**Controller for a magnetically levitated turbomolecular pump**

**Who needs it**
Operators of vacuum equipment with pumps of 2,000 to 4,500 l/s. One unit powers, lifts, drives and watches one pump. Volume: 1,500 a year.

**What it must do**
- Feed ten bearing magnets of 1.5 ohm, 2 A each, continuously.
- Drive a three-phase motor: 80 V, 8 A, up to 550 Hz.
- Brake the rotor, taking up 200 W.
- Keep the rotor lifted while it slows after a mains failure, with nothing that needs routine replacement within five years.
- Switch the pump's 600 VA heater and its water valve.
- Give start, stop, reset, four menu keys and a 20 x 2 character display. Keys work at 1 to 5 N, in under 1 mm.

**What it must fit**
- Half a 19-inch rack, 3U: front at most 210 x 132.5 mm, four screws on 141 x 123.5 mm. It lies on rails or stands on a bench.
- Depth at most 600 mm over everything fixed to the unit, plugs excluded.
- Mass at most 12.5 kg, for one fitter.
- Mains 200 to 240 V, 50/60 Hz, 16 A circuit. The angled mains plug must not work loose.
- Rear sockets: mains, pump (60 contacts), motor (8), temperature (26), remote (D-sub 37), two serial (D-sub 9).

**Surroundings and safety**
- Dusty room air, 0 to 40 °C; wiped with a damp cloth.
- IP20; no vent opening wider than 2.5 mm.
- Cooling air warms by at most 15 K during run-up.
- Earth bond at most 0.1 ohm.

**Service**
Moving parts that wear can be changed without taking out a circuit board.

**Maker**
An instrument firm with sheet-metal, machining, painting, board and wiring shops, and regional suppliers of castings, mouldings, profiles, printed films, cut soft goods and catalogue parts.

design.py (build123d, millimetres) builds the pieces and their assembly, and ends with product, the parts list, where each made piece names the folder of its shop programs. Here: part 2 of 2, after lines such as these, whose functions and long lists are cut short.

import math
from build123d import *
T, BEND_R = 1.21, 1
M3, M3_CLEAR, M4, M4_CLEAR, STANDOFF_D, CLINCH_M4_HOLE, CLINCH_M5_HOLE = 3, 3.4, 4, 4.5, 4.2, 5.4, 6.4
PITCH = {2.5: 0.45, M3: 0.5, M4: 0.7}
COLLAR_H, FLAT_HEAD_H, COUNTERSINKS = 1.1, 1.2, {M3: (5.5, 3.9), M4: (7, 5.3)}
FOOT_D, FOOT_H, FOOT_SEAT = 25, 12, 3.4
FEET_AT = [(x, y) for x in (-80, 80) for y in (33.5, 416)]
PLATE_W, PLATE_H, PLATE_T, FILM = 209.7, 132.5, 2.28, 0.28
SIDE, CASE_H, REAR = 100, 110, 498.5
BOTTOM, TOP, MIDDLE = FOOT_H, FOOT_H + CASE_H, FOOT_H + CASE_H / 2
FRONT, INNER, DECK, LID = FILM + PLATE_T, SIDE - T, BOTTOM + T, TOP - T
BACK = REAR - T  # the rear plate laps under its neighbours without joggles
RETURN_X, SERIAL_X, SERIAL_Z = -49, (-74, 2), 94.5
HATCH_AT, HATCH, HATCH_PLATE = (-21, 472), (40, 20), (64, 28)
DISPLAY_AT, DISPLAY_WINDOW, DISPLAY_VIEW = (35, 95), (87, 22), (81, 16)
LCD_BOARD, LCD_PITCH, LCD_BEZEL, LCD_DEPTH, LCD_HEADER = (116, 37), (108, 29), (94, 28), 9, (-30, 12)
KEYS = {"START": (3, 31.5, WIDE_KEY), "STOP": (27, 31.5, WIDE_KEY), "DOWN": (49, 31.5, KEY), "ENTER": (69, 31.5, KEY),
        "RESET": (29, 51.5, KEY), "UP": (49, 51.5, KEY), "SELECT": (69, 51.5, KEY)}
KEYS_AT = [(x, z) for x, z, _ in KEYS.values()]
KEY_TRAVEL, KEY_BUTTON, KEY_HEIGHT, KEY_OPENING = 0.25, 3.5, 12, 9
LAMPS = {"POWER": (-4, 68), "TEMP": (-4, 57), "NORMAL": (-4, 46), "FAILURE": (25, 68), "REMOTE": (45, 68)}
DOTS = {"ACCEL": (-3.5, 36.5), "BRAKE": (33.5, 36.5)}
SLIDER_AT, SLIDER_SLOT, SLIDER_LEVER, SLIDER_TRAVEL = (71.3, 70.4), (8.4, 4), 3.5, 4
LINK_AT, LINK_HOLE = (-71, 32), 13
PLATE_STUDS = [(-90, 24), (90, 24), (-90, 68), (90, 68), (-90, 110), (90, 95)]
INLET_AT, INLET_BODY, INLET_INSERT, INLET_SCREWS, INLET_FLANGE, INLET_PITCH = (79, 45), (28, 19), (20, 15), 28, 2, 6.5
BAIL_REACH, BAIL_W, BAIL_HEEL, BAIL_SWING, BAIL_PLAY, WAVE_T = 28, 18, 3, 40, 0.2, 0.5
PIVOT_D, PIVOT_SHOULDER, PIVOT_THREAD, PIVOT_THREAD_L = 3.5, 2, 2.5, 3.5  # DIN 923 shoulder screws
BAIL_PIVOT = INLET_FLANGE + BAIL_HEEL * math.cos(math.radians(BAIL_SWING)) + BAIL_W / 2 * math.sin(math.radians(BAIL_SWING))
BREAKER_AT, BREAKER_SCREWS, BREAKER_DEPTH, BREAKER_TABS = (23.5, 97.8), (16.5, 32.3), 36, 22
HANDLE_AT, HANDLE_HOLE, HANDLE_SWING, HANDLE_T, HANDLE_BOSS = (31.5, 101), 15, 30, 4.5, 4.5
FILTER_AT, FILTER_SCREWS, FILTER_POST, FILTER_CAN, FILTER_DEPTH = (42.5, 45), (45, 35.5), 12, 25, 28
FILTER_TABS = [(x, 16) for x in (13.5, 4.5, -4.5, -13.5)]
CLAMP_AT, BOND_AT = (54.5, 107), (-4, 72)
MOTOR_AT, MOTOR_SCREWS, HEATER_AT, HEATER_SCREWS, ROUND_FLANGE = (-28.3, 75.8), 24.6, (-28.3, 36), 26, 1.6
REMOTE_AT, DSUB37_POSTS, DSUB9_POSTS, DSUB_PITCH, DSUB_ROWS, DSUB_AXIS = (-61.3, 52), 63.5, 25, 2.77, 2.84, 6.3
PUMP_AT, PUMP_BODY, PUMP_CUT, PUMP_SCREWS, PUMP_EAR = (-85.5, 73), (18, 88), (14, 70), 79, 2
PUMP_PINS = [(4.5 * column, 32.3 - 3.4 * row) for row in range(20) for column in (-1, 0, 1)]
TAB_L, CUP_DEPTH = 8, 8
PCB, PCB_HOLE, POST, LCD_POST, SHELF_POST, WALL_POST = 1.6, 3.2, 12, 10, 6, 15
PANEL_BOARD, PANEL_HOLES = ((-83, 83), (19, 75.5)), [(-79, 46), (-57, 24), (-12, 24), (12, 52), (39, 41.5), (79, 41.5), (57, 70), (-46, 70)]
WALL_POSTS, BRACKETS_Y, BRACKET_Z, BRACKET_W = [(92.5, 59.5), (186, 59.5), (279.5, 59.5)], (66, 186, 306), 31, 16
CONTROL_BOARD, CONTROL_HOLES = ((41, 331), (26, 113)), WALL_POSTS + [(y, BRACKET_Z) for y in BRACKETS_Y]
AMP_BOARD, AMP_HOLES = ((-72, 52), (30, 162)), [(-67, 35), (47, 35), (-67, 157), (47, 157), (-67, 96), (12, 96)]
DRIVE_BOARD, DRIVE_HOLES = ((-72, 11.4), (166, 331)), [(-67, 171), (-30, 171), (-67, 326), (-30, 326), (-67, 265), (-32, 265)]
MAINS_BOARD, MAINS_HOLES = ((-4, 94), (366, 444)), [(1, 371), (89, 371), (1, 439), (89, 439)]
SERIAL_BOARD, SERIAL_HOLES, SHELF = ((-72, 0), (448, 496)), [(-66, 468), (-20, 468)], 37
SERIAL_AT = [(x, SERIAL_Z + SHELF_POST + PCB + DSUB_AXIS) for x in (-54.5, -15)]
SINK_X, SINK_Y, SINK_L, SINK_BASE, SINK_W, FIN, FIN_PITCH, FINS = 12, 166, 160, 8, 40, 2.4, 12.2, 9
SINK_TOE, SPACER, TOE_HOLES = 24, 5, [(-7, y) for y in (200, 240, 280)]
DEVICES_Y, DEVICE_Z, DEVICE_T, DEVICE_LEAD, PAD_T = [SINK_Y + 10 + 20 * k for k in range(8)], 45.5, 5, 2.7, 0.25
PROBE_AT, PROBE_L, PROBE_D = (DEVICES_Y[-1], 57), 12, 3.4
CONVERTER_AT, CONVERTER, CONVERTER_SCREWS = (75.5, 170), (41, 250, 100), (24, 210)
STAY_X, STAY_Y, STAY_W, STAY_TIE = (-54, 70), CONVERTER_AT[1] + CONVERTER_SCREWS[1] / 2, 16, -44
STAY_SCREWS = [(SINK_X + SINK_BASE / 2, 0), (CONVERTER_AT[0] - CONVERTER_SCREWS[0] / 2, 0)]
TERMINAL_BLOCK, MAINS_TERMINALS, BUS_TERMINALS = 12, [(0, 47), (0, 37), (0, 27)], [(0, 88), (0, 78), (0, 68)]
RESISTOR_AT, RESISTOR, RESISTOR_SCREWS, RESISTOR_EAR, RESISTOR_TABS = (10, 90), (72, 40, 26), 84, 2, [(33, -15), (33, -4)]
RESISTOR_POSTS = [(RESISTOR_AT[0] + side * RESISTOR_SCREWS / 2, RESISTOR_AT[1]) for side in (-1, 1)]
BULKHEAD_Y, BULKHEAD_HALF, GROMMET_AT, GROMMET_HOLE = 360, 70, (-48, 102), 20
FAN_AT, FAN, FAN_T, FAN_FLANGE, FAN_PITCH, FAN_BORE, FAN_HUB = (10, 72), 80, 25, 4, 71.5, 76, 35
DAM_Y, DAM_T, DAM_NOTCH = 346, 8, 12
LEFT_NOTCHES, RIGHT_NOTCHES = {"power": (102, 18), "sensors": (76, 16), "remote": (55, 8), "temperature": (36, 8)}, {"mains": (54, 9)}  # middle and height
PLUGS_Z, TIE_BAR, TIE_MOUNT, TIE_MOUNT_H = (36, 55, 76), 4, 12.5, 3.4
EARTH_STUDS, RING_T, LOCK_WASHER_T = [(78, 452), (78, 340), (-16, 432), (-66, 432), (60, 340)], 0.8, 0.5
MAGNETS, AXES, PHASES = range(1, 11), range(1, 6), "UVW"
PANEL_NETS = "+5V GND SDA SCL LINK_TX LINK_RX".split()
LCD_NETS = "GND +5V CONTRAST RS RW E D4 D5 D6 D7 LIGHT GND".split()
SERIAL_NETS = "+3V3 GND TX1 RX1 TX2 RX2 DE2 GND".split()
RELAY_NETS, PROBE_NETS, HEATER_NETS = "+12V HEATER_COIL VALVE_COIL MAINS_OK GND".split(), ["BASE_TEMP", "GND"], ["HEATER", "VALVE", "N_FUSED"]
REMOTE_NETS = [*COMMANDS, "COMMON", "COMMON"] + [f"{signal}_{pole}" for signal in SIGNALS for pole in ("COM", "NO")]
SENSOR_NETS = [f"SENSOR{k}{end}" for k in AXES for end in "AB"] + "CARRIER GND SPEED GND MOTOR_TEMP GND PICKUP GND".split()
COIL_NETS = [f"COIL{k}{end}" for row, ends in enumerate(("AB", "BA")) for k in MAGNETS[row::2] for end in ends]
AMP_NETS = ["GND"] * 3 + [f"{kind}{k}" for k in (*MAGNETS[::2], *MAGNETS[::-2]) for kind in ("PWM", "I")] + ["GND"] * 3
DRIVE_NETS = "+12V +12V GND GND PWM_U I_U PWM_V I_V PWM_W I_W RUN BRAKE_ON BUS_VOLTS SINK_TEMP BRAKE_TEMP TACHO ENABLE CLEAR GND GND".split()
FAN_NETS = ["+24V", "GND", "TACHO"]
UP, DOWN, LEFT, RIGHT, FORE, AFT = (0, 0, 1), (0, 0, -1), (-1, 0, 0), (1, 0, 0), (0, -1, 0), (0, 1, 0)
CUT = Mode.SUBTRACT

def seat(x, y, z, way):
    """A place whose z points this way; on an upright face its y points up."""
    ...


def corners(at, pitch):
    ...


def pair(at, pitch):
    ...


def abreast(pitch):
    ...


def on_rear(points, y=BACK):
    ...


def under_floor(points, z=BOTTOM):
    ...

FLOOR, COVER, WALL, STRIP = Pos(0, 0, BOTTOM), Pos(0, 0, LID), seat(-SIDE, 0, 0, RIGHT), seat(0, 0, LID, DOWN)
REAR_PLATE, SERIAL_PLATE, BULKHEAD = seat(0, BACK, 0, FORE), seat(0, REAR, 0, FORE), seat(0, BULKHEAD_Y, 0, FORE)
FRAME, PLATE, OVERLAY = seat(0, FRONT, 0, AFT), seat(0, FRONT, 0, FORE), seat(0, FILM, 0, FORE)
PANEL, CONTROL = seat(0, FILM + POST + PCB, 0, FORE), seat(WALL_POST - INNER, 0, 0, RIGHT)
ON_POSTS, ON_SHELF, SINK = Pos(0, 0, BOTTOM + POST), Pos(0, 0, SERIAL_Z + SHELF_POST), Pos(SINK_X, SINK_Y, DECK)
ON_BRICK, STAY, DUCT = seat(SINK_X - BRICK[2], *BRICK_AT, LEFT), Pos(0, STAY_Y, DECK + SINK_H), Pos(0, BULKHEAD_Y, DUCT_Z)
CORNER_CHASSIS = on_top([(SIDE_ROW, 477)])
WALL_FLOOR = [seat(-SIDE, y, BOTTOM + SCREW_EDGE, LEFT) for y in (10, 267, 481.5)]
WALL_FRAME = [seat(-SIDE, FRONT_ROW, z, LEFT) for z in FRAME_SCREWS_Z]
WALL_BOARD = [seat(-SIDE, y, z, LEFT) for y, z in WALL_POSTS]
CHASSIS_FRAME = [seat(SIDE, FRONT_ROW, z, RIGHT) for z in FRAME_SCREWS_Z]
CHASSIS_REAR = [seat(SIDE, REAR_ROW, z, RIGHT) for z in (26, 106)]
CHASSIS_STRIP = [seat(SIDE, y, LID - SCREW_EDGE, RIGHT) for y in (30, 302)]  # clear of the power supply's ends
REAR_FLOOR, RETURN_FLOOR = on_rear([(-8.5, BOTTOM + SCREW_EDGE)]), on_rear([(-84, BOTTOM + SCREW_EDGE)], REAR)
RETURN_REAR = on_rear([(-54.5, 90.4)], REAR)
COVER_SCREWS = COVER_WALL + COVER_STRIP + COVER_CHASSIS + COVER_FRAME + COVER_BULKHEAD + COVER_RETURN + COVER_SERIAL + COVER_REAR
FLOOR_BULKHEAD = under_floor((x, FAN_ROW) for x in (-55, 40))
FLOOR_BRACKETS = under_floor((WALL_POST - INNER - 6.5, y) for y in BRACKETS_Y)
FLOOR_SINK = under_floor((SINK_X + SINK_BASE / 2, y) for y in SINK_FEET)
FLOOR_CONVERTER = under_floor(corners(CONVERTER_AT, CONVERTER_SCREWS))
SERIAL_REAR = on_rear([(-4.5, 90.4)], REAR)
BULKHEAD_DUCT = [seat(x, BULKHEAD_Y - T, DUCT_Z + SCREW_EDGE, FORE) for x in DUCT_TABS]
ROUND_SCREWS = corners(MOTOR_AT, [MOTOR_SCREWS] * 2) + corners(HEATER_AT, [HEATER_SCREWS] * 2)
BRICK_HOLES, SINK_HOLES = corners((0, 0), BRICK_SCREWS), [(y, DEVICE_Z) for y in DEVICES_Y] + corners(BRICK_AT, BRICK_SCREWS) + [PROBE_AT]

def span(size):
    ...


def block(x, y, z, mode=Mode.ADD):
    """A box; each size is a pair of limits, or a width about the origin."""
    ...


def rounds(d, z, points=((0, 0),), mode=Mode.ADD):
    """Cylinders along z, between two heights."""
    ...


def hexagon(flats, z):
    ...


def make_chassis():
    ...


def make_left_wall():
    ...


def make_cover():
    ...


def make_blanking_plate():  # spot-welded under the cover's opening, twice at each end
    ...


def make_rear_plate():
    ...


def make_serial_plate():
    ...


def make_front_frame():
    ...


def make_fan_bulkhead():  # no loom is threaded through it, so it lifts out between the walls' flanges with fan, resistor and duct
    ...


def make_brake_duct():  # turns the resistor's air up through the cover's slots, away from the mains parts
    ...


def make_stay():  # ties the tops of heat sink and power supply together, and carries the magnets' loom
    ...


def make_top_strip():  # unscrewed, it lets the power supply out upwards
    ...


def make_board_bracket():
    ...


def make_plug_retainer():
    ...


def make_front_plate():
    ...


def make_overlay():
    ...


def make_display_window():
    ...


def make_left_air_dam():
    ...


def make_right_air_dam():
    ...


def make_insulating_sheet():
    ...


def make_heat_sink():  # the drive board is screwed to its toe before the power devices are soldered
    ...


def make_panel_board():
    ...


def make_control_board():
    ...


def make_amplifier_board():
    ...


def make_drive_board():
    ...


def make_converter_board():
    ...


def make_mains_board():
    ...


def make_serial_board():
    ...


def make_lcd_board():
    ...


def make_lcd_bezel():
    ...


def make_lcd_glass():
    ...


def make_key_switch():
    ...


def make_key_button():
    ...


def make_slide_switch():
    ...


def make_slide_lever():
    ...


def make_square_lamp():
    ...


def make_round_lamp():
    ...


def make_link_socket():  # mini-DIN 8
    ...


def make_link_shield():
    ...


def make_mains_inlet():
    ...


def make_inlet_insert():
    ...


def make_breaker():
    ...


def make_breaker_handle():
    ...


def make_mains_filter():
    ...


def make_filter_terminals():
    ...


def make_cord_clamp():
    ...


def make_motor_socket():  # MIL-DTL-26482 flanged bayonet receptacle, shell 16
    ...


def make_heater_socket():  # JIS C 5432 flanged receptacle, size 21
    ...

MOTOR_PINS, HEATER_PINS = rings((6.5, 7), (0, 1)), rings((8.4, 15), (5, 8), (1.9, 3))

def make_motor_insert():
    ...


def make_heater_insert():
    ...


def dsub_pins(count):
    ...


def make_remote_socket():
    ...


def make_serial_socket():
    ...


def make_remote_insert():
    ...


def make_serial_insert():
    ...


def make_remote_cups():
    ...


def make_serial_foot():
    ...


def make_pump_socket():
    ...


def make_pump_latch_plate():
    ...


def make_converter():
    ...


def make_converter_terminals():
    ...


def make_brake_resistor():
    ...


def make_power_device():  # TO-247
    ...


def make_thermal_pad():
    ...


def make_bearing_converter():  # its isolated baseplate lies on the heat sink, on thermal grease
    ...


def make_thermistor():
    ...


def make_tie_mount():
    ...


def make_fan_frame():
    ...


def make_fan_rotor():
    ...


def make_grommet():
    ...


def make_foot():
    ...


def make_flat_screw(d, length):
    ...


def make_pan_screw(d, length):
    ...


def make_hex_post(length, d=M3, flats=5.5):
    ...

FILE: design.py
def make_jack_post():
    with BuildPart() as post:
        hexagon(4.75, (0, 4.8))
        rounds(2.8, (1, 4.8), mode=CUT)  # 4-40 UNC for the plug's screw
        rounds(M3, (-5, 0))
    return post.part


def make_pivot_screw():
    with BuildPart() as screw:
        rounds(5.5, (PIVOT_SHOULDER, PIVOT_SHOULDER + 1.5))
        block(6, 0.6, (PIVOT_SHOULDER + 0.7, PIVOT_SHOULDER + 1.5), CUT)
        rounds(PIVOT_D, (0, PIVOT_SHOULDER))
        rounds(PIVOT_THREAD, (-PIVOT_THREAD_L, 0))
    return screw.part


def make_sleeve(outside, bore, length):
    with BuildPart() as sleeve:
        rounds(outside, (0, length))
        Hole(bore / 2)
    return sleeve.part


def make_stud(d, length):
    with BuildPart() as stud:
        rounds(d, (0, length))
    return stud.part


def make_clinch_nut(d, shank, body):
    with BuildPart() as nut:
        rounds(body, (0, 2))
        rounds(shank, (-0.9, 0))
        Hole(d / 2)
    return nut.part


if __name__ == "__main__":
    def on(place, points, z=0):
        return [place * Pos(u, v, z) for u, v in points]

    inlet_at, clamp_at, motor_at, heater_at = on_rear([INLET_AT, CLAMP_AT, MOTOR_AT, HEATER_AT])
    breaker_at, handle_at = on_rear([BREAKER_AT, HANDLE_AT], BACK - T)
    filter_at, pump_at = on_rear([FILTER_AT], BACK - T - FILTER_POST) + on_rear([PUMP_AT], REAR)
    remote_at, serial_at = on_rear([REMOTE_AT])[0] * Rot(Z=90), on_rear(SERIAL_AT)
    bail_at, slider_at = inlet_at * Pos(0, 0, BAIL_PIVOT), PANEL * Pos(*SLIDER_AT, PCB)
    lcd_at, link_at, fan_at = OVERLAY * Pos(*DISPLAY_AT, -LCD_POST), PANEL * Pos(*LINK_AT, PCB), BULKHEAD * Pos(*FAN_AT, T)
    converter_at, resistor_at = Pos(*CONVERTER_AT, DECK), on_rear([RESISTOR_AT], BULKHEAD_Y - T + SHELF_POST)[0]
    open_bail, terminals_at = bail_at * Rot(X=BAIL_SWING), converter_at * seat(0, CONVERTER[1] / 2, 0, AFT)
    devices_at = [seat(SINK_X - PAD_T, y, DEVICE_Z, LEFT) for y in DEVICES_Y]
    pivots_at = [bail_at * seat(way[0] * INLET_BODY[0] / 2, 0, 0, way) for way in (LEFT, RIGHT)]
    device_washers, toe_washers = [at * Pos(0, 0, DEVICE_T) for at in devices_at], on(ON_POSTS, TOE_HOLES, PCB)
    ears_at = on(resistor_at, abreast(RESISTOR_SCREWS), RESISTOR_EAR)
    probes_at = [seat(SINK_X, *PROBE_AT, LEFT) * Rot(Z=-90), ears_at[1]]
    mounts_at = {"magnets": seat(-INNER, 430, 96, RIGHT), "sensors": seat(-INNER, 425, 66, RIGHT), "remote": seat(-INNER, 425, 50, RIGHT),
                 "motor": seat(-36, 468, SERIAL_Z, DOWN) * Rot(Z=90), "heater": seat(-4, 456, DECK, UP) * Rot(Z=90),
                 "mains": seat(INNER, 440, 85, LEFT) * Rot(Z=90), "bus": seat(SINK_X, 312, 85, LEFT) * Rot(Z=90)}
    keys_at = on(PANEL, KEYS_AT, PCB)

    case_screws = (COVER_SCREWS + CORNER_CHASSIS + WALL_FLOOR + WALL_FRAME + WALL_BOARD + CHASSIS_FRAME + CHASSIS_REAR
                   + REAR_FLOOR + RETURN_FLOOR + RETURN_REAR + FLOOR_BULKHEAD + FLOOR_BRACKETS + CHASSIS_STRIP)
    floor_board_screws = on(ON_POSTS, AMP_HOLES + DRIVE_HOLES + MAINS_HOLES, PCB)
    control_screws, serial_screws = on(CONTROL, CONTROL_HOLES, PCB), on(ON_SHELF, SERIAL_HOLES, PCB)
    panel_screws = [at * Rot(X=180) for at in on(PANEL, PANEL_HOLES) + on(lcd_at, corners((0, 0), LCD_PITCH), -PCB)]
    filter_posts = on(REAR_PLATE, corners(FILTER_AT, FILTER_SCREWS), T)
    filter_screws = [at * Pos(0, 0, FILTER_POST + 1) for at in filter_posts]
    rear_screws = (on_rear(corners(BREAKER_AT, BREAKER_SCREWS) + corners(FILTER_AT, FILTER_SCREWS)) + on_rear(ROUND_SCREWS, BACK + ROUND_FLANGE)
                   + on_rear(pair(INLET_AT, INLET_SCREWS) + [CLAMP_AT], BACK + INLET_FLANGE))
    pump_screws = on_rear(pair(PUMP_AT, PUMP_SCREWS), REAR + PUMP_EAR)
    probe_screw, resistor_screws = on(probes_at[0], [(0, 0)], RING_T), [ears_at[0], probes_at[1] * Pos(0, 0, RING_T)]
    pan_screws = (floor_board_screws + control_screws + serial_screws + panel_screws + filter_screws + rear_screws + pump_screws
                  + resistor_screws + probe_screw + SERIAL_REAR + BULKHEAD_DUCT)
    floor_posts, panel_posts = on(FLOOR, AMP_HOLES + DRIVE_HOLES + MAINS_HOLES), on_rear(PANEL_HOLES, FILM)
    remote_jacks = on(remote_at, abreast(DSUB37_POSTS), T)
    serial_jacks = [jack for at in serial_at for jack in on(at, abreast(DSUB9_POSTS), T)]

    def at_each(places, piece):
        return [place * piece for place in places]

    assembly = Compound(children=[
        FLOOR * make_chassis(),  # Chassis-1
        WALL * make_left_wall(),  # Left wall-1
        COVER * make_cover(),  # Cover-1
        REAR_PLATE * make_rear_plate(),  # Rear plate-1
        SERIAL_PLATE * make_serial_plate(),  # Serial plate-1
        FRAME * make_front_frame(),  # Front frame-1
        BULKHEAD * make_fan_bulkhead(),  # Fan bulkhead-1
        DUCT * make_brake_duct(),  # Brake duct-1
        STAY * make_stay(),  # Stay-1
        STRIP * make_top_strip(),  # Top strip-1
        seat(0, DAM_Y, 0, AFT) * make_left_air_dam(),  # Left air dam-1
        seat(0, DAM_Y + DAM_T, 0, FORE) * make_right_air_dam(),  # Right air dam-1
        *at_each([Pos(WALL_POST - INNER, y, DECK) for y in BRACKETS_Y], make_board_bracket()),  # Board bracket
        open_bail * Pos(0, 0, BAIL_REACH) * Rot(Y=180) * make_plug_retainer(),  # Plug retainer-1
        PLATE * make_front_plate(),  # Front plate-1
        OVERLAY * make_overlay(),  # Overlay-1
        OVERLAY * Pos(DISPLAY_AT) * make_display_window(),  # Display window-1
        COVER * Pos(*HATCH_AT, -T) * make_blanking_plate(),  # Blanking plate-1
        Pos(0, 0, DECK) * make_insulating_sheet(),  # Insulating sheet-1
        SINK * make_heat_sink(),  # Heat sink-1
        PANEL * make_panel_board(),  # Panel board-1
        CONTROL * make_control_board(),  # Control board-1
        ON_POSTS * make_amplifier_board(),  # Amplifier board-1
        ON_POSTS * make_drive_board(),  # Drive board-1
        ON_BRICK * make_converter_board(),  # Converter board-1
        ON_POSTS * make_mains_board(),  # Mains board-1
        ON_SHELF * make_serial_board(),  # Serial board-1
        lcd_at * make_lcd_board(),  # LCD module-1
        lcd_at * make_lcd_bezel(),  # LCD bezel-1
        lcd_at * make_lcd_glass(),  # LCD screen-1
        *at_each(keys_at, make_key_switch()),  # Key switch
        *at_each(keys_at, make_key_button()),  # Key button
        slider_at * make_slide_switch(),  # Slide switch-1
        slider_at * Pos(-SLIDER_TRAVEL / 2, 0) * make_slide_lever(),  # Slide lever-1
        *at_each(on(PANEL, LAMPS.values(), PCB), make_square_lamp()),  # Square LED
        *at_each(on(PANEL, DOTS.values(), PCB), make_round_lamp()),  # Round LED
        link_at * make_link_socket(),  # Link socket-1
        link_at * make_link_shield(),  # Link shield-1
        inlet_at * make_mains_inlet(),  # Mains inlet-1
        inlet_at * make_inlet_insert(),  # Inlet insert-1
        breaker_at * make_breaker(),  # Breaker-1
        handle_at * Rot(X=HANDLE_SWING) * make_breaker_handle(),  # Breaker toggle-1
        filter_at * make_mains_filter(),  # Mains filter-1
        filter_at * make_filter_terminals(),  # Filter terminals-1
        clamp_at * make_cord_clamp(),  # Cord clamp-1
        motor_at * make_motor_socket(),  # Motor socket-1
        motor_at * make_motor_insert(),  # Motor socket insert-1
        heater_at * make_heater_socket(),  # Temperature socket-1
        heater_at * make_heater_insert(),  # Temperature socket insert-1
        remote_at * make_remote_socket(),  # Remote socket-1
        remote_at * make_remote_insert(),  # Remote socket insert-1
        remote_at * make_remote_cups(),  # Remote socket cups-1
        *at_each(serial_at, make_serial_socket()),  # Serial socket
        *at_each(serial_at, make_serial_insert()),  # Serial socket insert
        *at_each(serial_at, make_serial_foot()),  # Serial socket base
        pump_at * make_pump_socket(),  # Pump socket-1
        *at_each(on(pump_at, abreast(PUMP_BODY[0] + 1)), make_pump_latch_plate()),  # Pump socket cheek
        converter_at * make_converter(),  # Power supply-1
        terminals_at * make_converter_terminals(),  # Supply terminals-1
        resistor_at * make_brake_resistor(),  # Brake resistor-1
        devices_at[-1] * make_power_device(),  # Blocking diode-1
        *at_each(devices_at[:-1], make_power_device()),  # Power transistor
        *at_each(devices_at, make_thermal_pad()),  # Thermal pad
        ON_BRICK * make_bearing_converter(),  # Bearing converter-1
        *at_each(probes_at, make_thermistor()),  # Thermistor
        fan_at * make_fan_frame(),  # Fan frame-1
        fan_at * make_fan_rotor(),  # Fan rotor-1
        BULKHEAD * Pos(GROMMET_AT) * make_grommet(),  # Grommet-1
        *at_each(mounts_at.values(), make_tie_mount()),  # Tie mount
        *at_each(under_floor(FEET_AT), make_foot()),  # Foot
        *at_each(under_floor(FEET_AT, BOTTOM - FOOT_SEAT), make_pan_screw(5, 8)),  # Foot screw
        *at_each(on(FLOOR, FEET_AT, T), make_clinch_nut(5, CLINCH_M5_HOLE, 8.7)),  # Clinch nut
        REAR_PLATE * Pos(*BOND_AT, T) * make_clinch_nut(M4, CLINCH_M4_HOLE, 7.9),  # Bonding nut-1
        *at_each(case_screws, make_flat_screw(M3, 6)),  # Case screw
        *at_each(pan_screws, make_pan_screw(M3, 6)),  # Pan screw
        *at_each([at * Pos(0, 0, WAVE_T) for at in device_washers + toe_washers], make_pan_screw(M3, 12)),  # Device screw
        *at_each(on(ON_POSTS, TOE_HOLES, -SPACER), make_sleeve(6, PCB_HOLE, SPACER)),  # Toe spacer
        *at_each(on(ON_BRICK, BRICK_HOLES, PCB), make_pan_screw(M3, 20)),  # Converter screw
        *at_each(FLOOR_CONVERTER + FLOOR_SINK, make_flat_screw(M4, 10)),  # Floor screw
        *at_each(on(STAY, STAY_SCREWS, T), make_pan_screw(M4, 10)),  # Stay screw
        *at_each(on(fan_at, corners((0, 0), [FAN_PITCH] * 2), FAN_T), make_pan_screw(M4, 30)),  # Fan screw
        *at_each(on_rear(corners(FAN_AT, [FAN_PITCH] * 2), BULKHEAD_Y), make_clinch_nut(M4, CLINCH_M4_HOLE, 7.9)),  # Fan nut
        *at_each(on_rear(RESISTOR_POSTS, BULKHEAD_Y - T), make_sleeve(STANDOFF_D, M3, SHELF_POST)),  # Resistor standoff
        *at_each(floor_posts + panel_posts, make_sleeve(STANDOFF_D, M3, POST)),  # Board standoff
        *at_each(on_rear(corners(DISPLAY_AT, LCD_PITCH), FILM), make_sleeve(STANDOFF_D, M3, LCD_POST)),  # Display standoff
        *at_each(on(ON_SHELF, SERIAL_HOLES, -SHELF_POST), make_sleeve(STANDOFF_D, M3, SHELF_POST)),  # Shelf standoff
        *at_each(on(WALL, WALL_POSTS, T), make_hex_post(WALL_POST)),  # Wall post
        *at_each(filter_posts, make_hex_post(FILTER_POST)),  # Rear post
        *at_each(pivots_at, make_pivot_screw()),  # Pivot screw
        *at_each(device_washers + toe_washers, make_sleeve(7, 3.2, WAVE_T)),  # Wave washer
        *at_each(remote_jacks + serial_jacks, make_jack_post()),  # Jack screw
        *at_each(on_rear(PLATE_STUDS, FILM), make_stud(M3, 8)),  # Plate stud
        *at_each(on_rear(PLATE_STUDS, FRONT + T), make_hex_post(2.4)),  # Plate nut
        *at_each(on(FLOOR, EARTH_STUDS), make_stud(M4, 10)),  # Earth stud
        *at_each(on(FLOOR, EARTH_STUDS, T + RING_T), make_sleeve(8, 4.3, LOCK_WASHER_T)),  # Toothed washer
        *at_each(on(FLOOR, EARTH_STUDS, T + RING_T + LOCK_WASHER_T), make_hex_post(3.2, M4, 7)),  # Stud nut
    ])

    def named(piece, count):
        return [f"{piece}-{k + 1}" for k in range(count)]

    def among(piece, places, some):
        return [f"{piece}-{places.index(place) + 1}" for place in some]

    def put(copies, way, travel=30):
        return {"put": [copies] if isinstance(copies, str) else copies, "from": way, "travel": travel}

    def screw_in(seats, travel=10):
        piece, places = ("Case screw", case_screws) if seats[0] in case_screws else ("Pan screw", pan_screws)
        return put(among(piece, places, seats), Plane(seats[0]).z_dir, travel)

    def point(place, *offset):
        return [round(v, 2) for v in (place * Pos(*offset)).position]

    def thread(male, start, end, points=((0, 0),), d=M3):
        return {"threads": [{"male": male, "d": d, "pitch": PITCH[d], "from": [*at, start], "to": [*at, end]} for at in points]}

    def made(material, finish, *names, **more):
        return {name: {"folder": name.lower().replace(" ", "_"), "material": material, "finish": finish, **more} for name in names}

    def unit(bought, *parts):
        return {name: dict(*more, bought=bought, material=material, finish=finish, grams=grams) for name, material, finish, grams, *more in parts}

    pivot_threads = [{"male": False, "d": PIVOT_THREAD, "pitch": PITCH[PIVOT_THREAD], "from": [outer, 0, BAIL_PIVOT], "to": [inner, 0, BAIL_PIVOT]}
                     for outer, inner in zip(span(INLET_BODY[0]), span(INLET_INSERT[0]))]
    supply_threads = [one for z in ((0, 10), (CONVERTER[2], CONVERTER[2] - 10)) for one in thread(False, *z, corners((0, 0), CONVERTER_SCREWS), M4)["threads"]]

    # Wiring; the sockets get their finished looms on the bench and these are laid with the rest
    rails = {"GND": "black", "+3V3": "red", "+5V": "red", "+24V": "red"}

    def plug(board, number, **more):
        return {"board": f"{board} board-1", "ref": f"J{number}", **more}

    def tails(piece, by, place, points, z, out=FORE):
        pins = {str(k): point(place, *at, z) for k, at in enumerate(points, 1)}
        return {"on": f"{piece}-1", "by": by, "at": [sum(axis) / len(pins) for axis in zip(*pins.values())], "out": out, "pins": pins}

    def earth(k, out):
        return {"on": f"Earth stud-{k + 1}", "by": "ring M4", "at": [*EARTH_STUDS[k], DECK], "out": out, "row": UP}

    def notch(name, above=0):
        side, (z, _) = (-1, LEFT_NOTCHES[name]) if name in LEFT_NOTCHES else (1, RIGHT_NOTCHES[name])
        return [[side * (BULKHEAD_HALF + DAM_NOTCH / 2), y, z + above] for y in (DAM_Y - 4, BULKHEAD_Y + 4)]

    def mounts(*names):
        return among("Tie mount", list(mounts_at), names)

    def tie(name, bundle, along=AFT):
        return {"tie": mounts(name)[0], "at": point(mounts_at[name], 0, 0, TIE_MOUNT_H + bundle / 2), "along": along}

    def probe(k):
        return {"on": f"Thermistor-{k + 1}", "by": "lead", "at": point(probes_at[k], 0, PROBE_L, PROBE_D / 2),
                "out": Plane(probes_at[k]).y_dir, "row": Plane(probes_at[k]).x_dir, "pitch": 1.2}

    def supply(terminals):
        return tails("Supply terminals", "ferrule", terminals_at, terminals, TERMINAL_BLOCK, AFT)

    def harness(name, nets, wire, colours, amps, start, *way, after="@front", **run):
        """Wires or a cable's cores, pin to pin; the way lists free lengths, points and ties, then the far end."""
        *way, end = way
        holds, colours = {f"tie{k}": step for k, step in enumerate(way) if isinstance(step, dict)}, colours.split()
        pins = [(net, str(k + 1), rails.get(net, colours[k % len(colours)])) for k, net in enumerate(nets)]
        cores = {"cables": [{"kind": wire, "from": "a", "to": "b", "cores": [[net, pin, pin, colour, amps] for net, pin, colour in pins]}]}
        wires = {"wires": [[net, f"a.{pin}", f"b.{pin}", f"{wire} {colour}", amps] for net, pin, colour in pins]}
        return {"name": name, "after": after, "ends": {"a": start, "b": end}, "holds": holds, **(cores if "cable" in wire else wires),
                "runs": [{"via": ["a", *(f"tie{k}" if isinstance(step, dict) else step for k, step in enumerate(way)), "b"], **run}]}

    def ribbon(board, nets, number, far_number):
        return {"name": f"{board} ribbon", "after": "@front", "ends": {"a": plug("Control", number, exit=DOWN), "b": plug(board, far_number, exit=LEFT)},
                "runs": [["a", 50, "b"]], "cables": [{"kind": f"ribbon {len(nets)}-way", "from": "a", "to": "b",
                                                          "cores": [[net, str(k), str(k), "grey", 0.2] for k, net in enumerate(nets, 1)]}]}

    mains, bond, signal = (["L", "N"], "AWG14 600 V", "brown blue", 11.7), (["PE"], "AWG14 600 V", "green-yellow", 0), ("AWG26", "white yellow", 0.15)
    breaker_in, breaker_out = (tails("Breaker", "spade 6.3", breaker_at, corners((0, 0), (BREAKER_SCREWS[0], BREAKER_TABS))[k::2], -BREAKER_DEPTH - TAB_L) for k in (1, 0))
    filter_in, filter_out = (tails("Filter terminals", "spade 6.3", filter_at, tabs, -FILTER_DEPTH - TAB_L) for tabs in (FILTER_TABS[1::-1], FILTER_TABS[2:]))
    coil_tie = {"tie": "Stay-1", "at": point(STAY, STAY_TIE, 0, -5), "along": AFT}
    harnesses = [
        harness("Inlet earth", *bond, tails("Inlet insert", "spade 6.3", inlet_at, [(0, 0)], -CUP_DEPTH - TAB_L), 65, [60, 450, 32], earth(0, LEFT)),
        harness("Mains", *mains, tails("Inlet insert", "spade 6.3", inlet_at, abreast(2 * INLET_PITCH), -CUP_DEPTH - TAB_L), 63, tie("mains", 7.5, UP), 105, [55, 420, 108], breaker_in),
        harness("Filter feed", *mains, breaker_out, 55, filter_in),
        harness("Filtered mains", *mains, filter_out, 60, plug("Mains", 1)),
        # The power supply's screw terminals are wired while it stands alone in the chassis
        harness("Supply feed", *mains, plug("Mains", 2), 85, *notch("mains")[::-1], supply(MAINS_TERMINALS[:2]), after="Power supply-1"),
        harness("Supply earth", *bond, supply(MAINS_TERMINALS[2:]), 58, earth(1, FORE), after="Power supply-1"),
        harness("Bus", ["SUPPLY", "GND"], "AWG16", "red", 10.8, supply(BUS_TERMINALS[:2]), 0, [62, 326, 112], [48, 320, 117], [5, 312, 117],
                {**tie("bus", 7, DOWN), "after": "@drive"}, 0, plug("Drive", 1, after="@drive"), after="Power supply-1", cover="sleeve", dressed=True),
        harness("Bus earth", ["GND>PE"], *bond[1:], supply(BUS_TERMINALS[2:]), 95, [62, 324, 60], earth(4, FORE), after="Power supply-1"),
        harness("Motor", PHASES, "AWG16", "red white black", 8, plug("Drive", 3), 0, [-26, 292, 80], [-50, 322, 107], *notch("power", 5.5), [-72, 410, 104], [-42, 440, 86],
                tie("motor", 6.5), 0, tails("Motor socket insert", "solder", motor_at, MOTOR_PINS[-2:-1] + MOTOR_PINS[:2], -CUP_DEPTH), dressed=True),
        harness("Motor earth", ["PE"], "AWG16", "green-yellow", 0, tails("Motor socket insert", "solder", motor_at, MOTOR_PINS[3:4], -CUP_DEPTH), 95, earth(3, AFT)),
        harness("Brake", ["BRAKE_FEED", "BRAKE"], "AWG20 silicone", "white", 1.8, plug("Drive", 2, after="@fan"), 0, [-40, 325, 75], point(BULKHEAD, *GROMMET_AT, 0), [-54, 385, 92],
                tails("Brake resistor", "flag 6.3", resistor_at, RESISTOR_TABS, RESISTOR[2] + TAB_L, LEFT), after="Brake resistor-1", dressed=True),
        harness("Brake thermistor", ["BRAKE_TEMP", "GND"], "AWG26 PTFE", *signal[1:], plug("Drive", 8), 0, [-46, 338, 80],
                point(BULKHEAD * Pos(GROMMET_AT), 3, 4), probe(1), after="@fan", dressed=True),
        harness("Fan", FAN_NETS, *signal[:2], 0.25, plug("Drive", 5), 34, tails("Fan frame", "lead", fan_at, [(-38, -26 + 1.2 * k) for k in (-1, 0, 1)], FAN_T), after="@fan"),
        harness("Sink thermistor", ["SINK_TEMP", "GND"], "AWG26 PTFE", *signal[1:], plug("Drive", 7), 45, probe(0)),
        harness("Converter feed", ["HOLD", "GND"], "AWG20", "red", 2.6, plug("Drive", 4), 65, plug("Converter", 1)),
        harness("Bearing supply", ["+48V", "GND"], "AWG18", "orange", 4, plug("Converter", 2), 135, plug("Amplifier", 1)),
        harness("Magnets", COIL_NETS, "AWG22", "violet grey", 2, plug("Amplifier", 2), 0, [-25, 115, 90], [-44, 170, 108], coil_tie, 0, *notch("power", -3.5), tie("magnets", 10), 0,
                tails("Pump socket", "solder", pump_at, PUMP_PINS[:len(COIL_NETS)], -CUP_DEPTH), cover="braid", dressed=True),
        # Each sensor has a twisted pair; the last pin also takes the screen's drain
        harness("Sensors", SENSOR_NETS, "18x0.14 screened twisted-pair cable", *signal[1:], plug("Control", 7), 102, *notch("sensors", -2), tie("sensors", 8), 65,
                tails("Pump socket", "solder", pump_at, PUMP_PINS[30:48], -CUP_DEPTH)),
        harness("Remote", REMOTE_NETS, *signal, plug("Control", 6), 0, *notch("remote"), tie("remote", 5), 0,
                tails("Remote socket cups", "solder", remote_at, sorted(dsub_pins(37))[12:26], -CUP_DEPTH), dressed=True),
        harness("Serial", SERIAL_NETS, *signal, plug("Control", 4), 0, [-66, 315, 86], *notch("sensors", 5.5), [-72, 408, 90], plug("Serial", 1), dressed=True),
        harness("Heater", HEATER_NETS, "AWG20 600 V", "brown black blue", 2.6, plug("Mains", 3), 85, tie("heater", 7), 47,
                tails("Temperature socket insert", "solder", heater_at, HEATER_PINS[10:15:2], -CUP_DEPTH), cover="sleeve"),
        harness("Heater earth", ["PE"], "AWG20 600 V", "green-yellow", 0, tails("Temperature socket insert", "solder", heater_at, HEATER_PINS[8:9], -CUP_DEPTH), 55, earth(2, AFT)),
        {"name": "Temperature control", "after": "@front",
         "ends": {"a": plug("Control", 5), "b": plug("Mains", 4),
                  "c": tails("Temperature socket insert", "solder", heater_at, HEATER_PINS[3:5], -CUP_DEPTH)},
         "holds": {"fork": {"at": notch("temperature")[1], "along": AFT}},
         "runs": [["a", 40, "fork", 120, [-55, 384, 38], [0, 373, 46], "b"], ["fork", 136, "c"]],
         "wires": [[net, f"a.{k + 1}", f"{'bc'[k // len(RELAY_NETS)]}.{k % len(RELAY_NETS) + 1}", "AWG26 white", 0.1] for k, net in enumerate(RELAY_NETS + PROBE_NETS)]},
        harness("Panel", PANEL_NETS, *signal, plug("Control", 3), 65, plug("Panel", 1)),
        harness("Display", LCD_NETS, *signal, plug("Panel", 2), 70,
                {"on": "LCD module-1", "by": "JST PH 12", "at": point(lcd_at, *LCD_HEADER, -PCB - 6), "out": AFT, "row": LEFT}),
        ribbon("Drive", DRIVE_NETS, 1, 6), ribbon("Amplifier", AMP_NETS, 2, 3),
    ]

    product = {
        "name": "Turbomolecular pump control unit",
        "yearly": 1500,

        "pieces": {
            **made("steel DC01", "zinc steel", "Chassis", "Left wall", "Cover", "Rear plate", "Serial plate", "Front frame", "Fan bulkhead", "Board bracket",
                   "Plug retainer", "Blanking plate", "Brake duct", "Stay", "Top strip"),
            **made("aluminium 5052-H32", "#ebe6dc paint", "Front plate"),
            **made("PET", "#f2eff0 plastic", "Overlay", flexible=True),
            **made("PC", "clear", "Display window"),
            **made("PC V0", "black plastic", "Insulating sheet"),
            **made("foam", "black foam", "Left air dam", "Right air dam"),  # flame-retardant EPDM sponge
            **made("aluminium 6063-T6", "aluminium", "Heat sink"),
            **made("FR4", "green", "Panel board", "Control board", "Amplifier board", "Drive board", "Converter board", "Mains board", "Serial board"),
            **unit("character LCD module 2002, 20 x 2, 116 x 37, 5 V 0.3 W, with PH 12 header", ("LCD module", "glass-filled epoxy board", "green", 15),
                   ("LCD bezel", "mild steel", "#55545f paint", 12), ("LCD screen", "glass and acrylic light guide", "#9a9a9c, lit", 20)),
            **unit("tactile switch 6 x 6 x 12, through-hole, 1.6 N", ("Key switch", "pa6", "black plastic", 0.25), ("Key button", "pom", "grey plastic", 0.1)),
            **unit("board slide switch, changeover, white lever, 4 mm travel", ("Slide switch", "zinc steel", "blackened steel", 1.5), ("Slide lever", "pom", "#f0e6d6 plastic", 0.3)),
            **unit("LED 5 x 5 square, smoked lens, on a spacer, 20 mA", ("Square LED", "epoxy", "#555558, lit", 0.4)),
            **unit("flat-top LED 3 mm, smoked lens, on a spacer, 20 mA", ("Round LED", "epoxy", "#555558, lit", 0.2)),
            **unit("mini-DIN 8 socket, upright, for a board", ("Link socket", "pbt", "black plastic", 3), ("Link shield", "brass", "nickel", 1)),
            **unit("mains inlet, 2 poles and earth, 250 V 16 A, flanged die-cast shell with pips for a retainer", ("Mains inlet", "zinc alloy", "nickel", 28, {"threads": pivot_threads}), ("Inlet insert", "pa6", "black plastic", 10)),
            **unit("magnetic circuit breaker switch, 2-pole, 250 V 15 A", ("Breaker", "bakelite", "black plastic", 95, thread(False, 0, -7, corners((0, 0), BREAKER_SCREWS))),
                   ("Breaker toggle", "pa6", "black plastic", 2)),
            **unit("mains EMI filter 250 V 16 A, with 6.3 tabs", ("Mains filter", "tinned steel", "nickel", 160), ("Filter terminals", "pbt", "black plastic", 4)),
            **unit("releasable nylon cord clamp, screw fixing M3", ("Cord clamp", "pa6", "#e4e2dc plastic", 2)),
            **unit("bayonet receptacle 16-8, flanged, 8 contacts of 13 A", ("Motor socket", "aluminium", "nickel", 18), ("Motor socket insert", "pbt", "black plastic", 16)),
            **unit("bayonet receptacle 21-26, flanged, 26 contacts of 5 A", ("Temperature socket", "aluminium", "nickel", 19), ("Temperature socket insert", "pbt", "black plastic", 18)),
            **unit("D-sub 37 socket, solder cups, threaded flange", ("Remote socket", "tinned steel", "nickel", 10, thread(False, 0, -4, abreast(DSUB37_POSTS))),
                   ("Remote socket insert", "pbt", "black plastic", 5), ("Remote socket cups", "pbt", "black plastic", 6)),
            **unit("D-sub 9 socket, right angle, for a board", ("Serial socket", "tinned steel", "nickel", 4, thread(False, 0, -4, abreast(DSUB9_POSTS))),
                   ("Serial socket insert", "pbt", "black plastic", 1), ("Serial socket base", "pbt", "black plastic", 4)),
            **unit("rectangular socket, 60 contacts of 5 A, solder tails", ("Pump socket", "pbt", "#4c5533 plastic", 50), ("Pump socket cheek", "steel", "nickel", 8)),
            **unit("enclosed power supply 230 V to 120 V 1300 W, PFC, with fan and inrush limiter, 250 x 100 x 41",
                   ("Power supply", "aluminium", "aluminium", 2200, {"threads": supply_threads}), ("Supply terminals", "pbt", "black plastic", 25)),
            **unit("half-brick DC/DC converter, 43 to 160 V in, 48 V 300 W out, current-limited", ("Bearing converter", "aluminium", "black plastic", 115)),
            **unit("insulating thermal pad for TO-247, ceramic-filled silicone on glass cloth, 0.25 thick, 1.6 W/mK, 4 kV", ("Thermal pad", "silicone", "grey rubber", 0.25)),
            **unit("NTC thermistor 10k in a ring lug M3, insulated, 150 C, with leads", ("Thermistor", "tinned copper", "nickel", 1)),
            **unit("self-adhesive cable tie mount 12.5 x 12.5", ("Tie mount", "pa6", "#e4e2dc plastic", 0.3)),
            **unit("aluminium round spacer M3 x 5, plain, outside 6", ("Toe spacer", "aluminium", "aluminium", 0.3)),
            **unit("finned PTC brake resistor, insulated, self-limiting, 130 V 250 W in air at 1.5 m/s", ("Brake resistor", "aluminium", "aluminium", 130)),
            **unit("rectifier diode 200 V 30 A, TO-247", ("Blocking diode", "epoxy", "black plastic", 6)),
            **unit("MOSFET IRFP4668 200 V, TO-247", ("Power transistor", "epoxy", "black plastic", 6)),
            **unit("axial fan 80 x 80 x 25, 24 V 6 W, 90 m3/h, ribbed frame, tacho lead",
                   ("Fan frame", "pbt, glass-filled", "black plastic", 60), ("Fan rotor", "pbt, glass-filled", "dark grey plastic", 30)),
            **unit("rubber grommet for a 20 mm hole, 20 x 15, 1.2 mm panel", ("Grommet", "rubber", "black rubber", 1.5)),
            **unit("rubber foot 25 x 12 with moulded-in washer, screw hole M5", ("Foot", "rubber", "black rubber", 6)),
            **unit("undercut flat-head cross-recess screw for sheet, M3 x 6, head 5.5 x 1.2", ("Case screw", "steel", "nickel", 0.4, thread(True, -FLAT_HEAD_H, -6))),
            **unit("undercut flat-head cross-recess screw for sheet, M4 x 10, head 7 x 1.2", ("Floor screw", "steel", "nickel", 1, thread(True, -FLAT_HEAD_H, -10, d=M4))),
            **unit("brass hexagon pillar M3 x 15, tapped through", ("Wall post", "brass", "brass", 2.6, thread(False, 0, WALL_POST))),
            **unit("brass hexagon pillar M3 x 12, tapped through", ("Rear post", "brass", "brass", 2.1, thread(False, 0, FILTER_POST))),
            **unit("D-sub hexagon jack screw, 4-40 socket, M3 stud with locking patch", ("Jack screw", "brass", "nickel", 0.8, thread(True, 0, -5))),
            **unit("toothed lock washer DIN 6798 A4.3", ("Toothed washer", "spring steel", "zinc steel", 0.14)),
            **unit("slotted pan-head shoulder screw DIN 923 M2.5 x 2, with locking patch",
                   ("Pivot screw", "steel", "nickel", 0.5, thread(True, 0, -PIVOT_THREAD_L, d=PIVOT_THREAD))),
            **{name: {"bought": size} for name, size in {
                "Foot screw": "ISO7045 M5x8", "Pan screw": "ISO7045 M3x6", "Device screw": "ISO7045 M3x12", "Stay screw": "ISO7045 M4x10",
                "Fan screw": "ISO7045 M4x30", "Fan nut": "CLINCH M4", "Converter screw": "ISO7045 M3x20", "Wave washer": "DIN137 M3",
                "Clinch nut": "CLINCH M5", "Board standoff": "STANDOFF M3x12", "Display standoff": "STANDOFF M3x10",
                "Shelf standoff": "STANDOFF M3x6", "Plate stud": "STUD M3x8", "Earth stud": "STUD M4x10", "Resistor standoff": "STANDOFF M3x6",
                "Bonding nut": "CLINCH M4", "Plate nut": "ISO4032 M3", "Stud nut": "ISO4032 M4"}.items()},
        },
        "bodies": {"case": ["Chassis-1"], "retainer": ["Plug retainer-1"], "toggle": ["Breaker toggle-1"], "slider": ["Slide lever-1"], "rotor": ["Fan rotor-1"],
                   **{f"{key.lower()} button": [f"Key button-{k}"] for k, key in enumerate(KEYS, 1)}},
        "joins": [
            *[[copy, "Chassis-1", "press"] for copy in named("Board standoff", len(floor_posts)) + named("Clinch nut", 4) + named("Earth stud", len(EARTH_STUDS))],
            *[[copy, "Front plate-1", "press"] for copy in among("Board standoff", floor_posts + panel_posts, panel_posts) + named("Display standoff", 4) + named("Plate stud", len(PLATE_STUDS))],
            *[[copy, "Serial plate-1", "press"] for copy in named("Shelf standoff", 2)],
            *[[copy, "Fan bulkhead-1", "press"] for copy in named("Resistor standoff", 2) + named("Fan nut", 4)],
            *[[copy, "Panel board-1", "solder"] for copy in named("Key switch", 7) + named("Square LED", 5) + named("Round LED", 2) + ["Slide switch-1", "Link socket-1"]],
            *[[copy, "Drive board-1", "solder"] for copy in named("Power transistor", 7) + ["Blocking diode-1"]],
            *[[copy, "Serial board-1", "solder"] for copy in named("Serial socket base", 2)],
            ["Overlay-1", "Front plate-1", "glue"], ["Display window-1", "Overlay-1", "glue"], ["Blanking plate-1", "Cover-1", "weld"],
            *[[copy, f"{piece}-1", "glue"] for copy, piece in zip(mounts(*mounts_at), ["Left wall"] * 3 + ["Serial plate", "Chassis", "Chassis", "Heat sink"])],
            ["Left air dam-1", "Left wall-1", "glue"], ["Right air dam-1", "Chassis-1", "glue"], ["Bearing converter-1", "Converter board-1", "solder"],
            ["Insulating sheet-1", "Chassis-1", "glue"], ["Link shield-1", "Link socket-1", "press"], ["Bonding nut-1", "Rear plate-1", "press"],
            *[[f"Serial socket insert-{k}", f"Serial socket-{k}", "crimp"] for k in (1, 2)],
        ],
        "joints": [
            {"name": "retainer", "type": "hinge", "on": "case", "moves": "retainer", "at": bail_at.position, "axis": RIGHT, "range": [0, BAIL_SWING],
             "holds_by": ["Mains inlet-1", "Plug retainer-1"]},
            {"name": "breaker", "type": "hinge", "on": "case", "moves": "toggle", "at": handle_at.position, "axis": RIGHT, "range": [0, 2 * HANDLE_SWING],
             "holds_by": ["Breaker-1", "Breaker toggle-1"]},
            {"name": "remote", "type": "slide", "on": "case", "moves": "slider", "at": point(slider_at, 0, 0, 8), "axis": RIGHT, "range": [0, SLIDER_TRAVEL],
             "holds_by": ["Slide switch-1", "Slide lever-1"]},
            {"name": "fan", "type": "hinge", "on": "case", "moves": "rotor", "at": fan_at.position, "axis": FORE},
            *[{"name": key.lower(), "type": "slide", "on": "case", "moves": f"{key.lower()} button", "at": point(at, 0, 0, 3), "axis": AFT, "range": [0, KEY_TRAVEL]}
              for key, at in zip(KEYS, keys_at)],
        ],
        "stops": [{"joint": "retainer", "at": at, "between": ["Plug retainer-1", "Mains inlet-1"]} for at in (0, BAIL_SWING)],
        "harnesses": harnesses,
        "order": [
            {"put": ["Chassis-1"]},
            put(named("Board standoff", len(floor_posts)) + named("Earth stud", len(EARTH_STUDS)), DOWN),
            put(named("Clinch nut", 4), UP), put(named("Foot", 4), DOWN), put(named("Foot screw", 4), DOWN),
            {"put": ["Insulating sheet-1"], "path": [[0, 0, 20], [-20, 0, 0], [0, 0, 110]]},
            {"put": ["Mains board-1"], "path": [[0, 0, 10], [-20, 0, 0], [0, 0, 110]]},
            {"put": ["Right air dam-1"], "path": [[-20, 0, 0], [0, 0, 120]]}, put(mounts("mains"), LEFT), put(mounts("heater"), UP),
            put(["Power supply-1", "Supply terminals-1"], UP, 120), put(named("Floor screw", 4), DOWN),
            put("Top strip-1", UP), screw_in(CHASSIS_STRIP),
            put("Amplifier board-1", UP, 120),
            {"group": "drive", "steps": [
                {"put": ["Heat sink-1"]}, put(named("Toe spacer", 3), UP), put("Drive board-1", UP, 100),
                put(named("Wave washer", 11)[8:], UP), put(named("Device screw", 11)[8:], UP),
                put(named("Thermal pad", 8), UP, 90), put(["Blocking diode-1"] + named("Power transistor", 7), UP, 100),
                put(named("Wave washer", 8), LEFT, 10), put(named("Device screw", 8), LEFT, 15),
                put(["Thermistor-1"] + mounts("bus"), LEFT), screw_in(probe_screw)]},
            put("@drive", UP, 120), put(named("Floor screw", 6)[4:], DOWN), screw_in(floor_board_screws, 50),
            {"group": "converter", "steps": [{"put": ["Converter board-1"]}, put("Bearing converter-1", RIGHT)]},
            put("@converter", UP, 80), put(named("Converter screw", 4), LEFT, 22), put("Stay-1", UP), put(named("Stay screw", 2), UP),
            {"group": "control", "steps": [
                {"put": ["Control board-1"]}, put(named("Wall post", 3) + named("Board bracket", 3), LEFT), screw_in(control_screws)]},
            put("@control", UP, 120), screw_in(FLOOR_BRACKETS),
            {"group": "rear", "steps": [
                {"put": ["Rear plate-1"]}, put("Bonding nut-1", FORE),
                {"put": ["Breaker-1", "Breaker toggle-1"], "path": [[0, -4.6, 0], [0, -12, 7], [0, -30, 0]]}, put(named("Rear post", 4), FORE),
                put(["Mains inlet-1", "Inlet insert-1"], AFT), put(["Motor socket-1", "Motor socket insert-1"], AFT),
                put(["Temperature socket-1", "Temperature socket insert-1"], AFT), put("Cord clamp-1", AFT), screw_in(rear_screws),
                put(["Mains filter-1", "Filter terminals-1"], FORE), screw_in(filter_screws),
                put("Plug retainer-1", Plane(open_bail).z_dir), put("Pivot screw-1", RIGHT, 8), put("Pivot screw-2", LEFT, 8)]},
            put("@rear", AFT, 70), screw_in(CHASSIS_REAR), screw_in(CORNER_CHASSIS), screw_in(REAR_FLOOR),
            {"group": "wall", "steps": [
                {"put": ["Left wall-1"]}, put(["Pump socket-1"] + named("Pump socket cheek", 2), AFT), screw_in(pump_screws),
                put(["Remote socket-1", "Remote socket insert-1", "Remote socket cups-1"], FORE), put(named("Jack screw", 2), AFT),
                put(mounts("magnets", "sensors", "remote"), RIGHT)]},
            {"put": ["@wall"], "path": [[0, 30, 0], [-60, 0, 0]]}, screw_in(WALL_FLOOR + WALL_BOARD), screw_in(RETURN_FLOOR + RETURN_REAR),
            {"put": ["Left air dam-1"], "path": [[20, 0, 0], [0, 0, 120]]},
            {"group": "serial", "steps": [
                {"put": ["Serial plate-1"]}, put(named("Shelf standoff", 2), DOWN),
                {"group": "ports", "steps": [{"put": ["Serial board-1"]}, *[
                    put([f"Serial socket-{k}", f"Serial socket insert-{k}", f"Serial socket base-{k}"], UP) for k in (1, 2)]]},
                {"put": ["@ports"], "path": [[0, -8, 0], [0, 0, 2], [0, -50, 0]]}, put(among("Jack screw", remote_jacks + serial_jacks, serial_jacks), AFT), screw_in(serial_screws)]},
            put("@serial", AFT, 70), screw_in(SERIAL_REAR), put(mounts("motor"), DOWN, 10),
            {"group": "front", "steps": [
                {"put": ["Front plate-1"]},
                put(among("Board standoff", floor_posts + panel_posts, panel_posts) + named("Display standoff", 4) + named("Plate stud", len(PLATE_STUDS)), FORE),
                put("Overlay-1", FORE), put("Display window-1", AFT), put("Front frame-1", AFT), put(named("Plate nut", len(PLATE_STUDS)), AFT),
                put(["LCD module-1", "LCD bezel-1", "LCD screen-1"], AFT),
                {"group": "panel", "steps": [
                    {"put": ["Panel board-1"]}, *[put([f"Key switch-{k + 1}", f"Key button-{k + 1}"], FORE) for k in range(7)],
                    put(["Slide switch-1", "Slide lever-1"], FORE), put(["Link socket-1", "Link shield-1"], FORE),
                    put(named("Square LED", 5) + named("Round LED", 2), FORE)]},
                put("@panel", AFT), screw_in(panel_screws)]},
            put("@front", FORE, 50), screw_in(WALL_FRAME), screw_in(CHASSIS_FRAME),
            *[{"put": named(piece, len(EARTH_STUDS)), "path": [[0, 0, 60], [0, -25, 0], [0, 0, 60]]} for piece in ("Toothed washer", "Stud nut")],
            {"group": "fan", "steps": [
                {"put": ["Fan bulkhead-1"]}, put(named("Resistor standoff", 2) + ["Grommet-1"], FORE), put(named("Fan nut", 4), AFT),
                put(["Fan frame-1", "Fan rotor-1"], FORE), put(named("Fan screw", 4), FORE, 35),
                put("Brake resistor-1", AFT), put("Thermistor-2", AFT), screw_in(resistor_screws, 40), put("Brake duct-1", AFT, 50), screw_in(BULKHEAD_DUCT)]},
            put("@fan", UP, 120), screw_in(FLOOR_BULKHEAD),
            {"group": "cover", "steps": [{"put": ["Cover-1"]}, put("Blanking plate-1", DOWN)]},
            put("@cover", UP), screw_in(COVER_SCREWS),
        ],
        "show": [
            {"move": {"retainer": BAIL_SWING}, "seconds": 0.8}, {"move": {"breaker": 2 * HANDLE_SWING}, "seconds": 0.6}, {"light": True, "seconds": 0.2},
            {"move": {"fan": 720}, "seconds": 1, "steady": True},
            {"move": {"fan": 1080, "start": KEY_TRAVEL}, "seconds": 0.5, "steady": True}, {"move": {"fan": 1440, "start": 0}, "seconds": 0.5, "steady": True},
            {"move": {"fan": 2160, "remote": SLIDER_TRAVEL}, "seconds": 1, "steady": True}, {"move": {"fan": 3240}, "seconds": 1.5, "steady": True},
        ],
        "spec": {
            "volts": 230, "watts": 2100, "ip": 20, "grams": 11000, "range_c": [0, 40], "size": [PLATE_W, None, MIDDLE + PLATE_H / 2],
            "mates": [["Front plate-1", "half rack 3U"], ["Serial socket-1", "D-sub 9"], ["Serial socket-2", "D-sub 9"], ["Remote socket-1", "D-sub 37"],
                      ["Link socket-1", "mini-DIN 8"], ["Motor socket-1", "bayonet 16-8"], ["Temperature socket-1", "bayonet 21-26"],
                      ["Pump socket-1", "60-way pump plug"], ["Mains inlet-1", "3-pin angled mains plug"]],
        },
    }
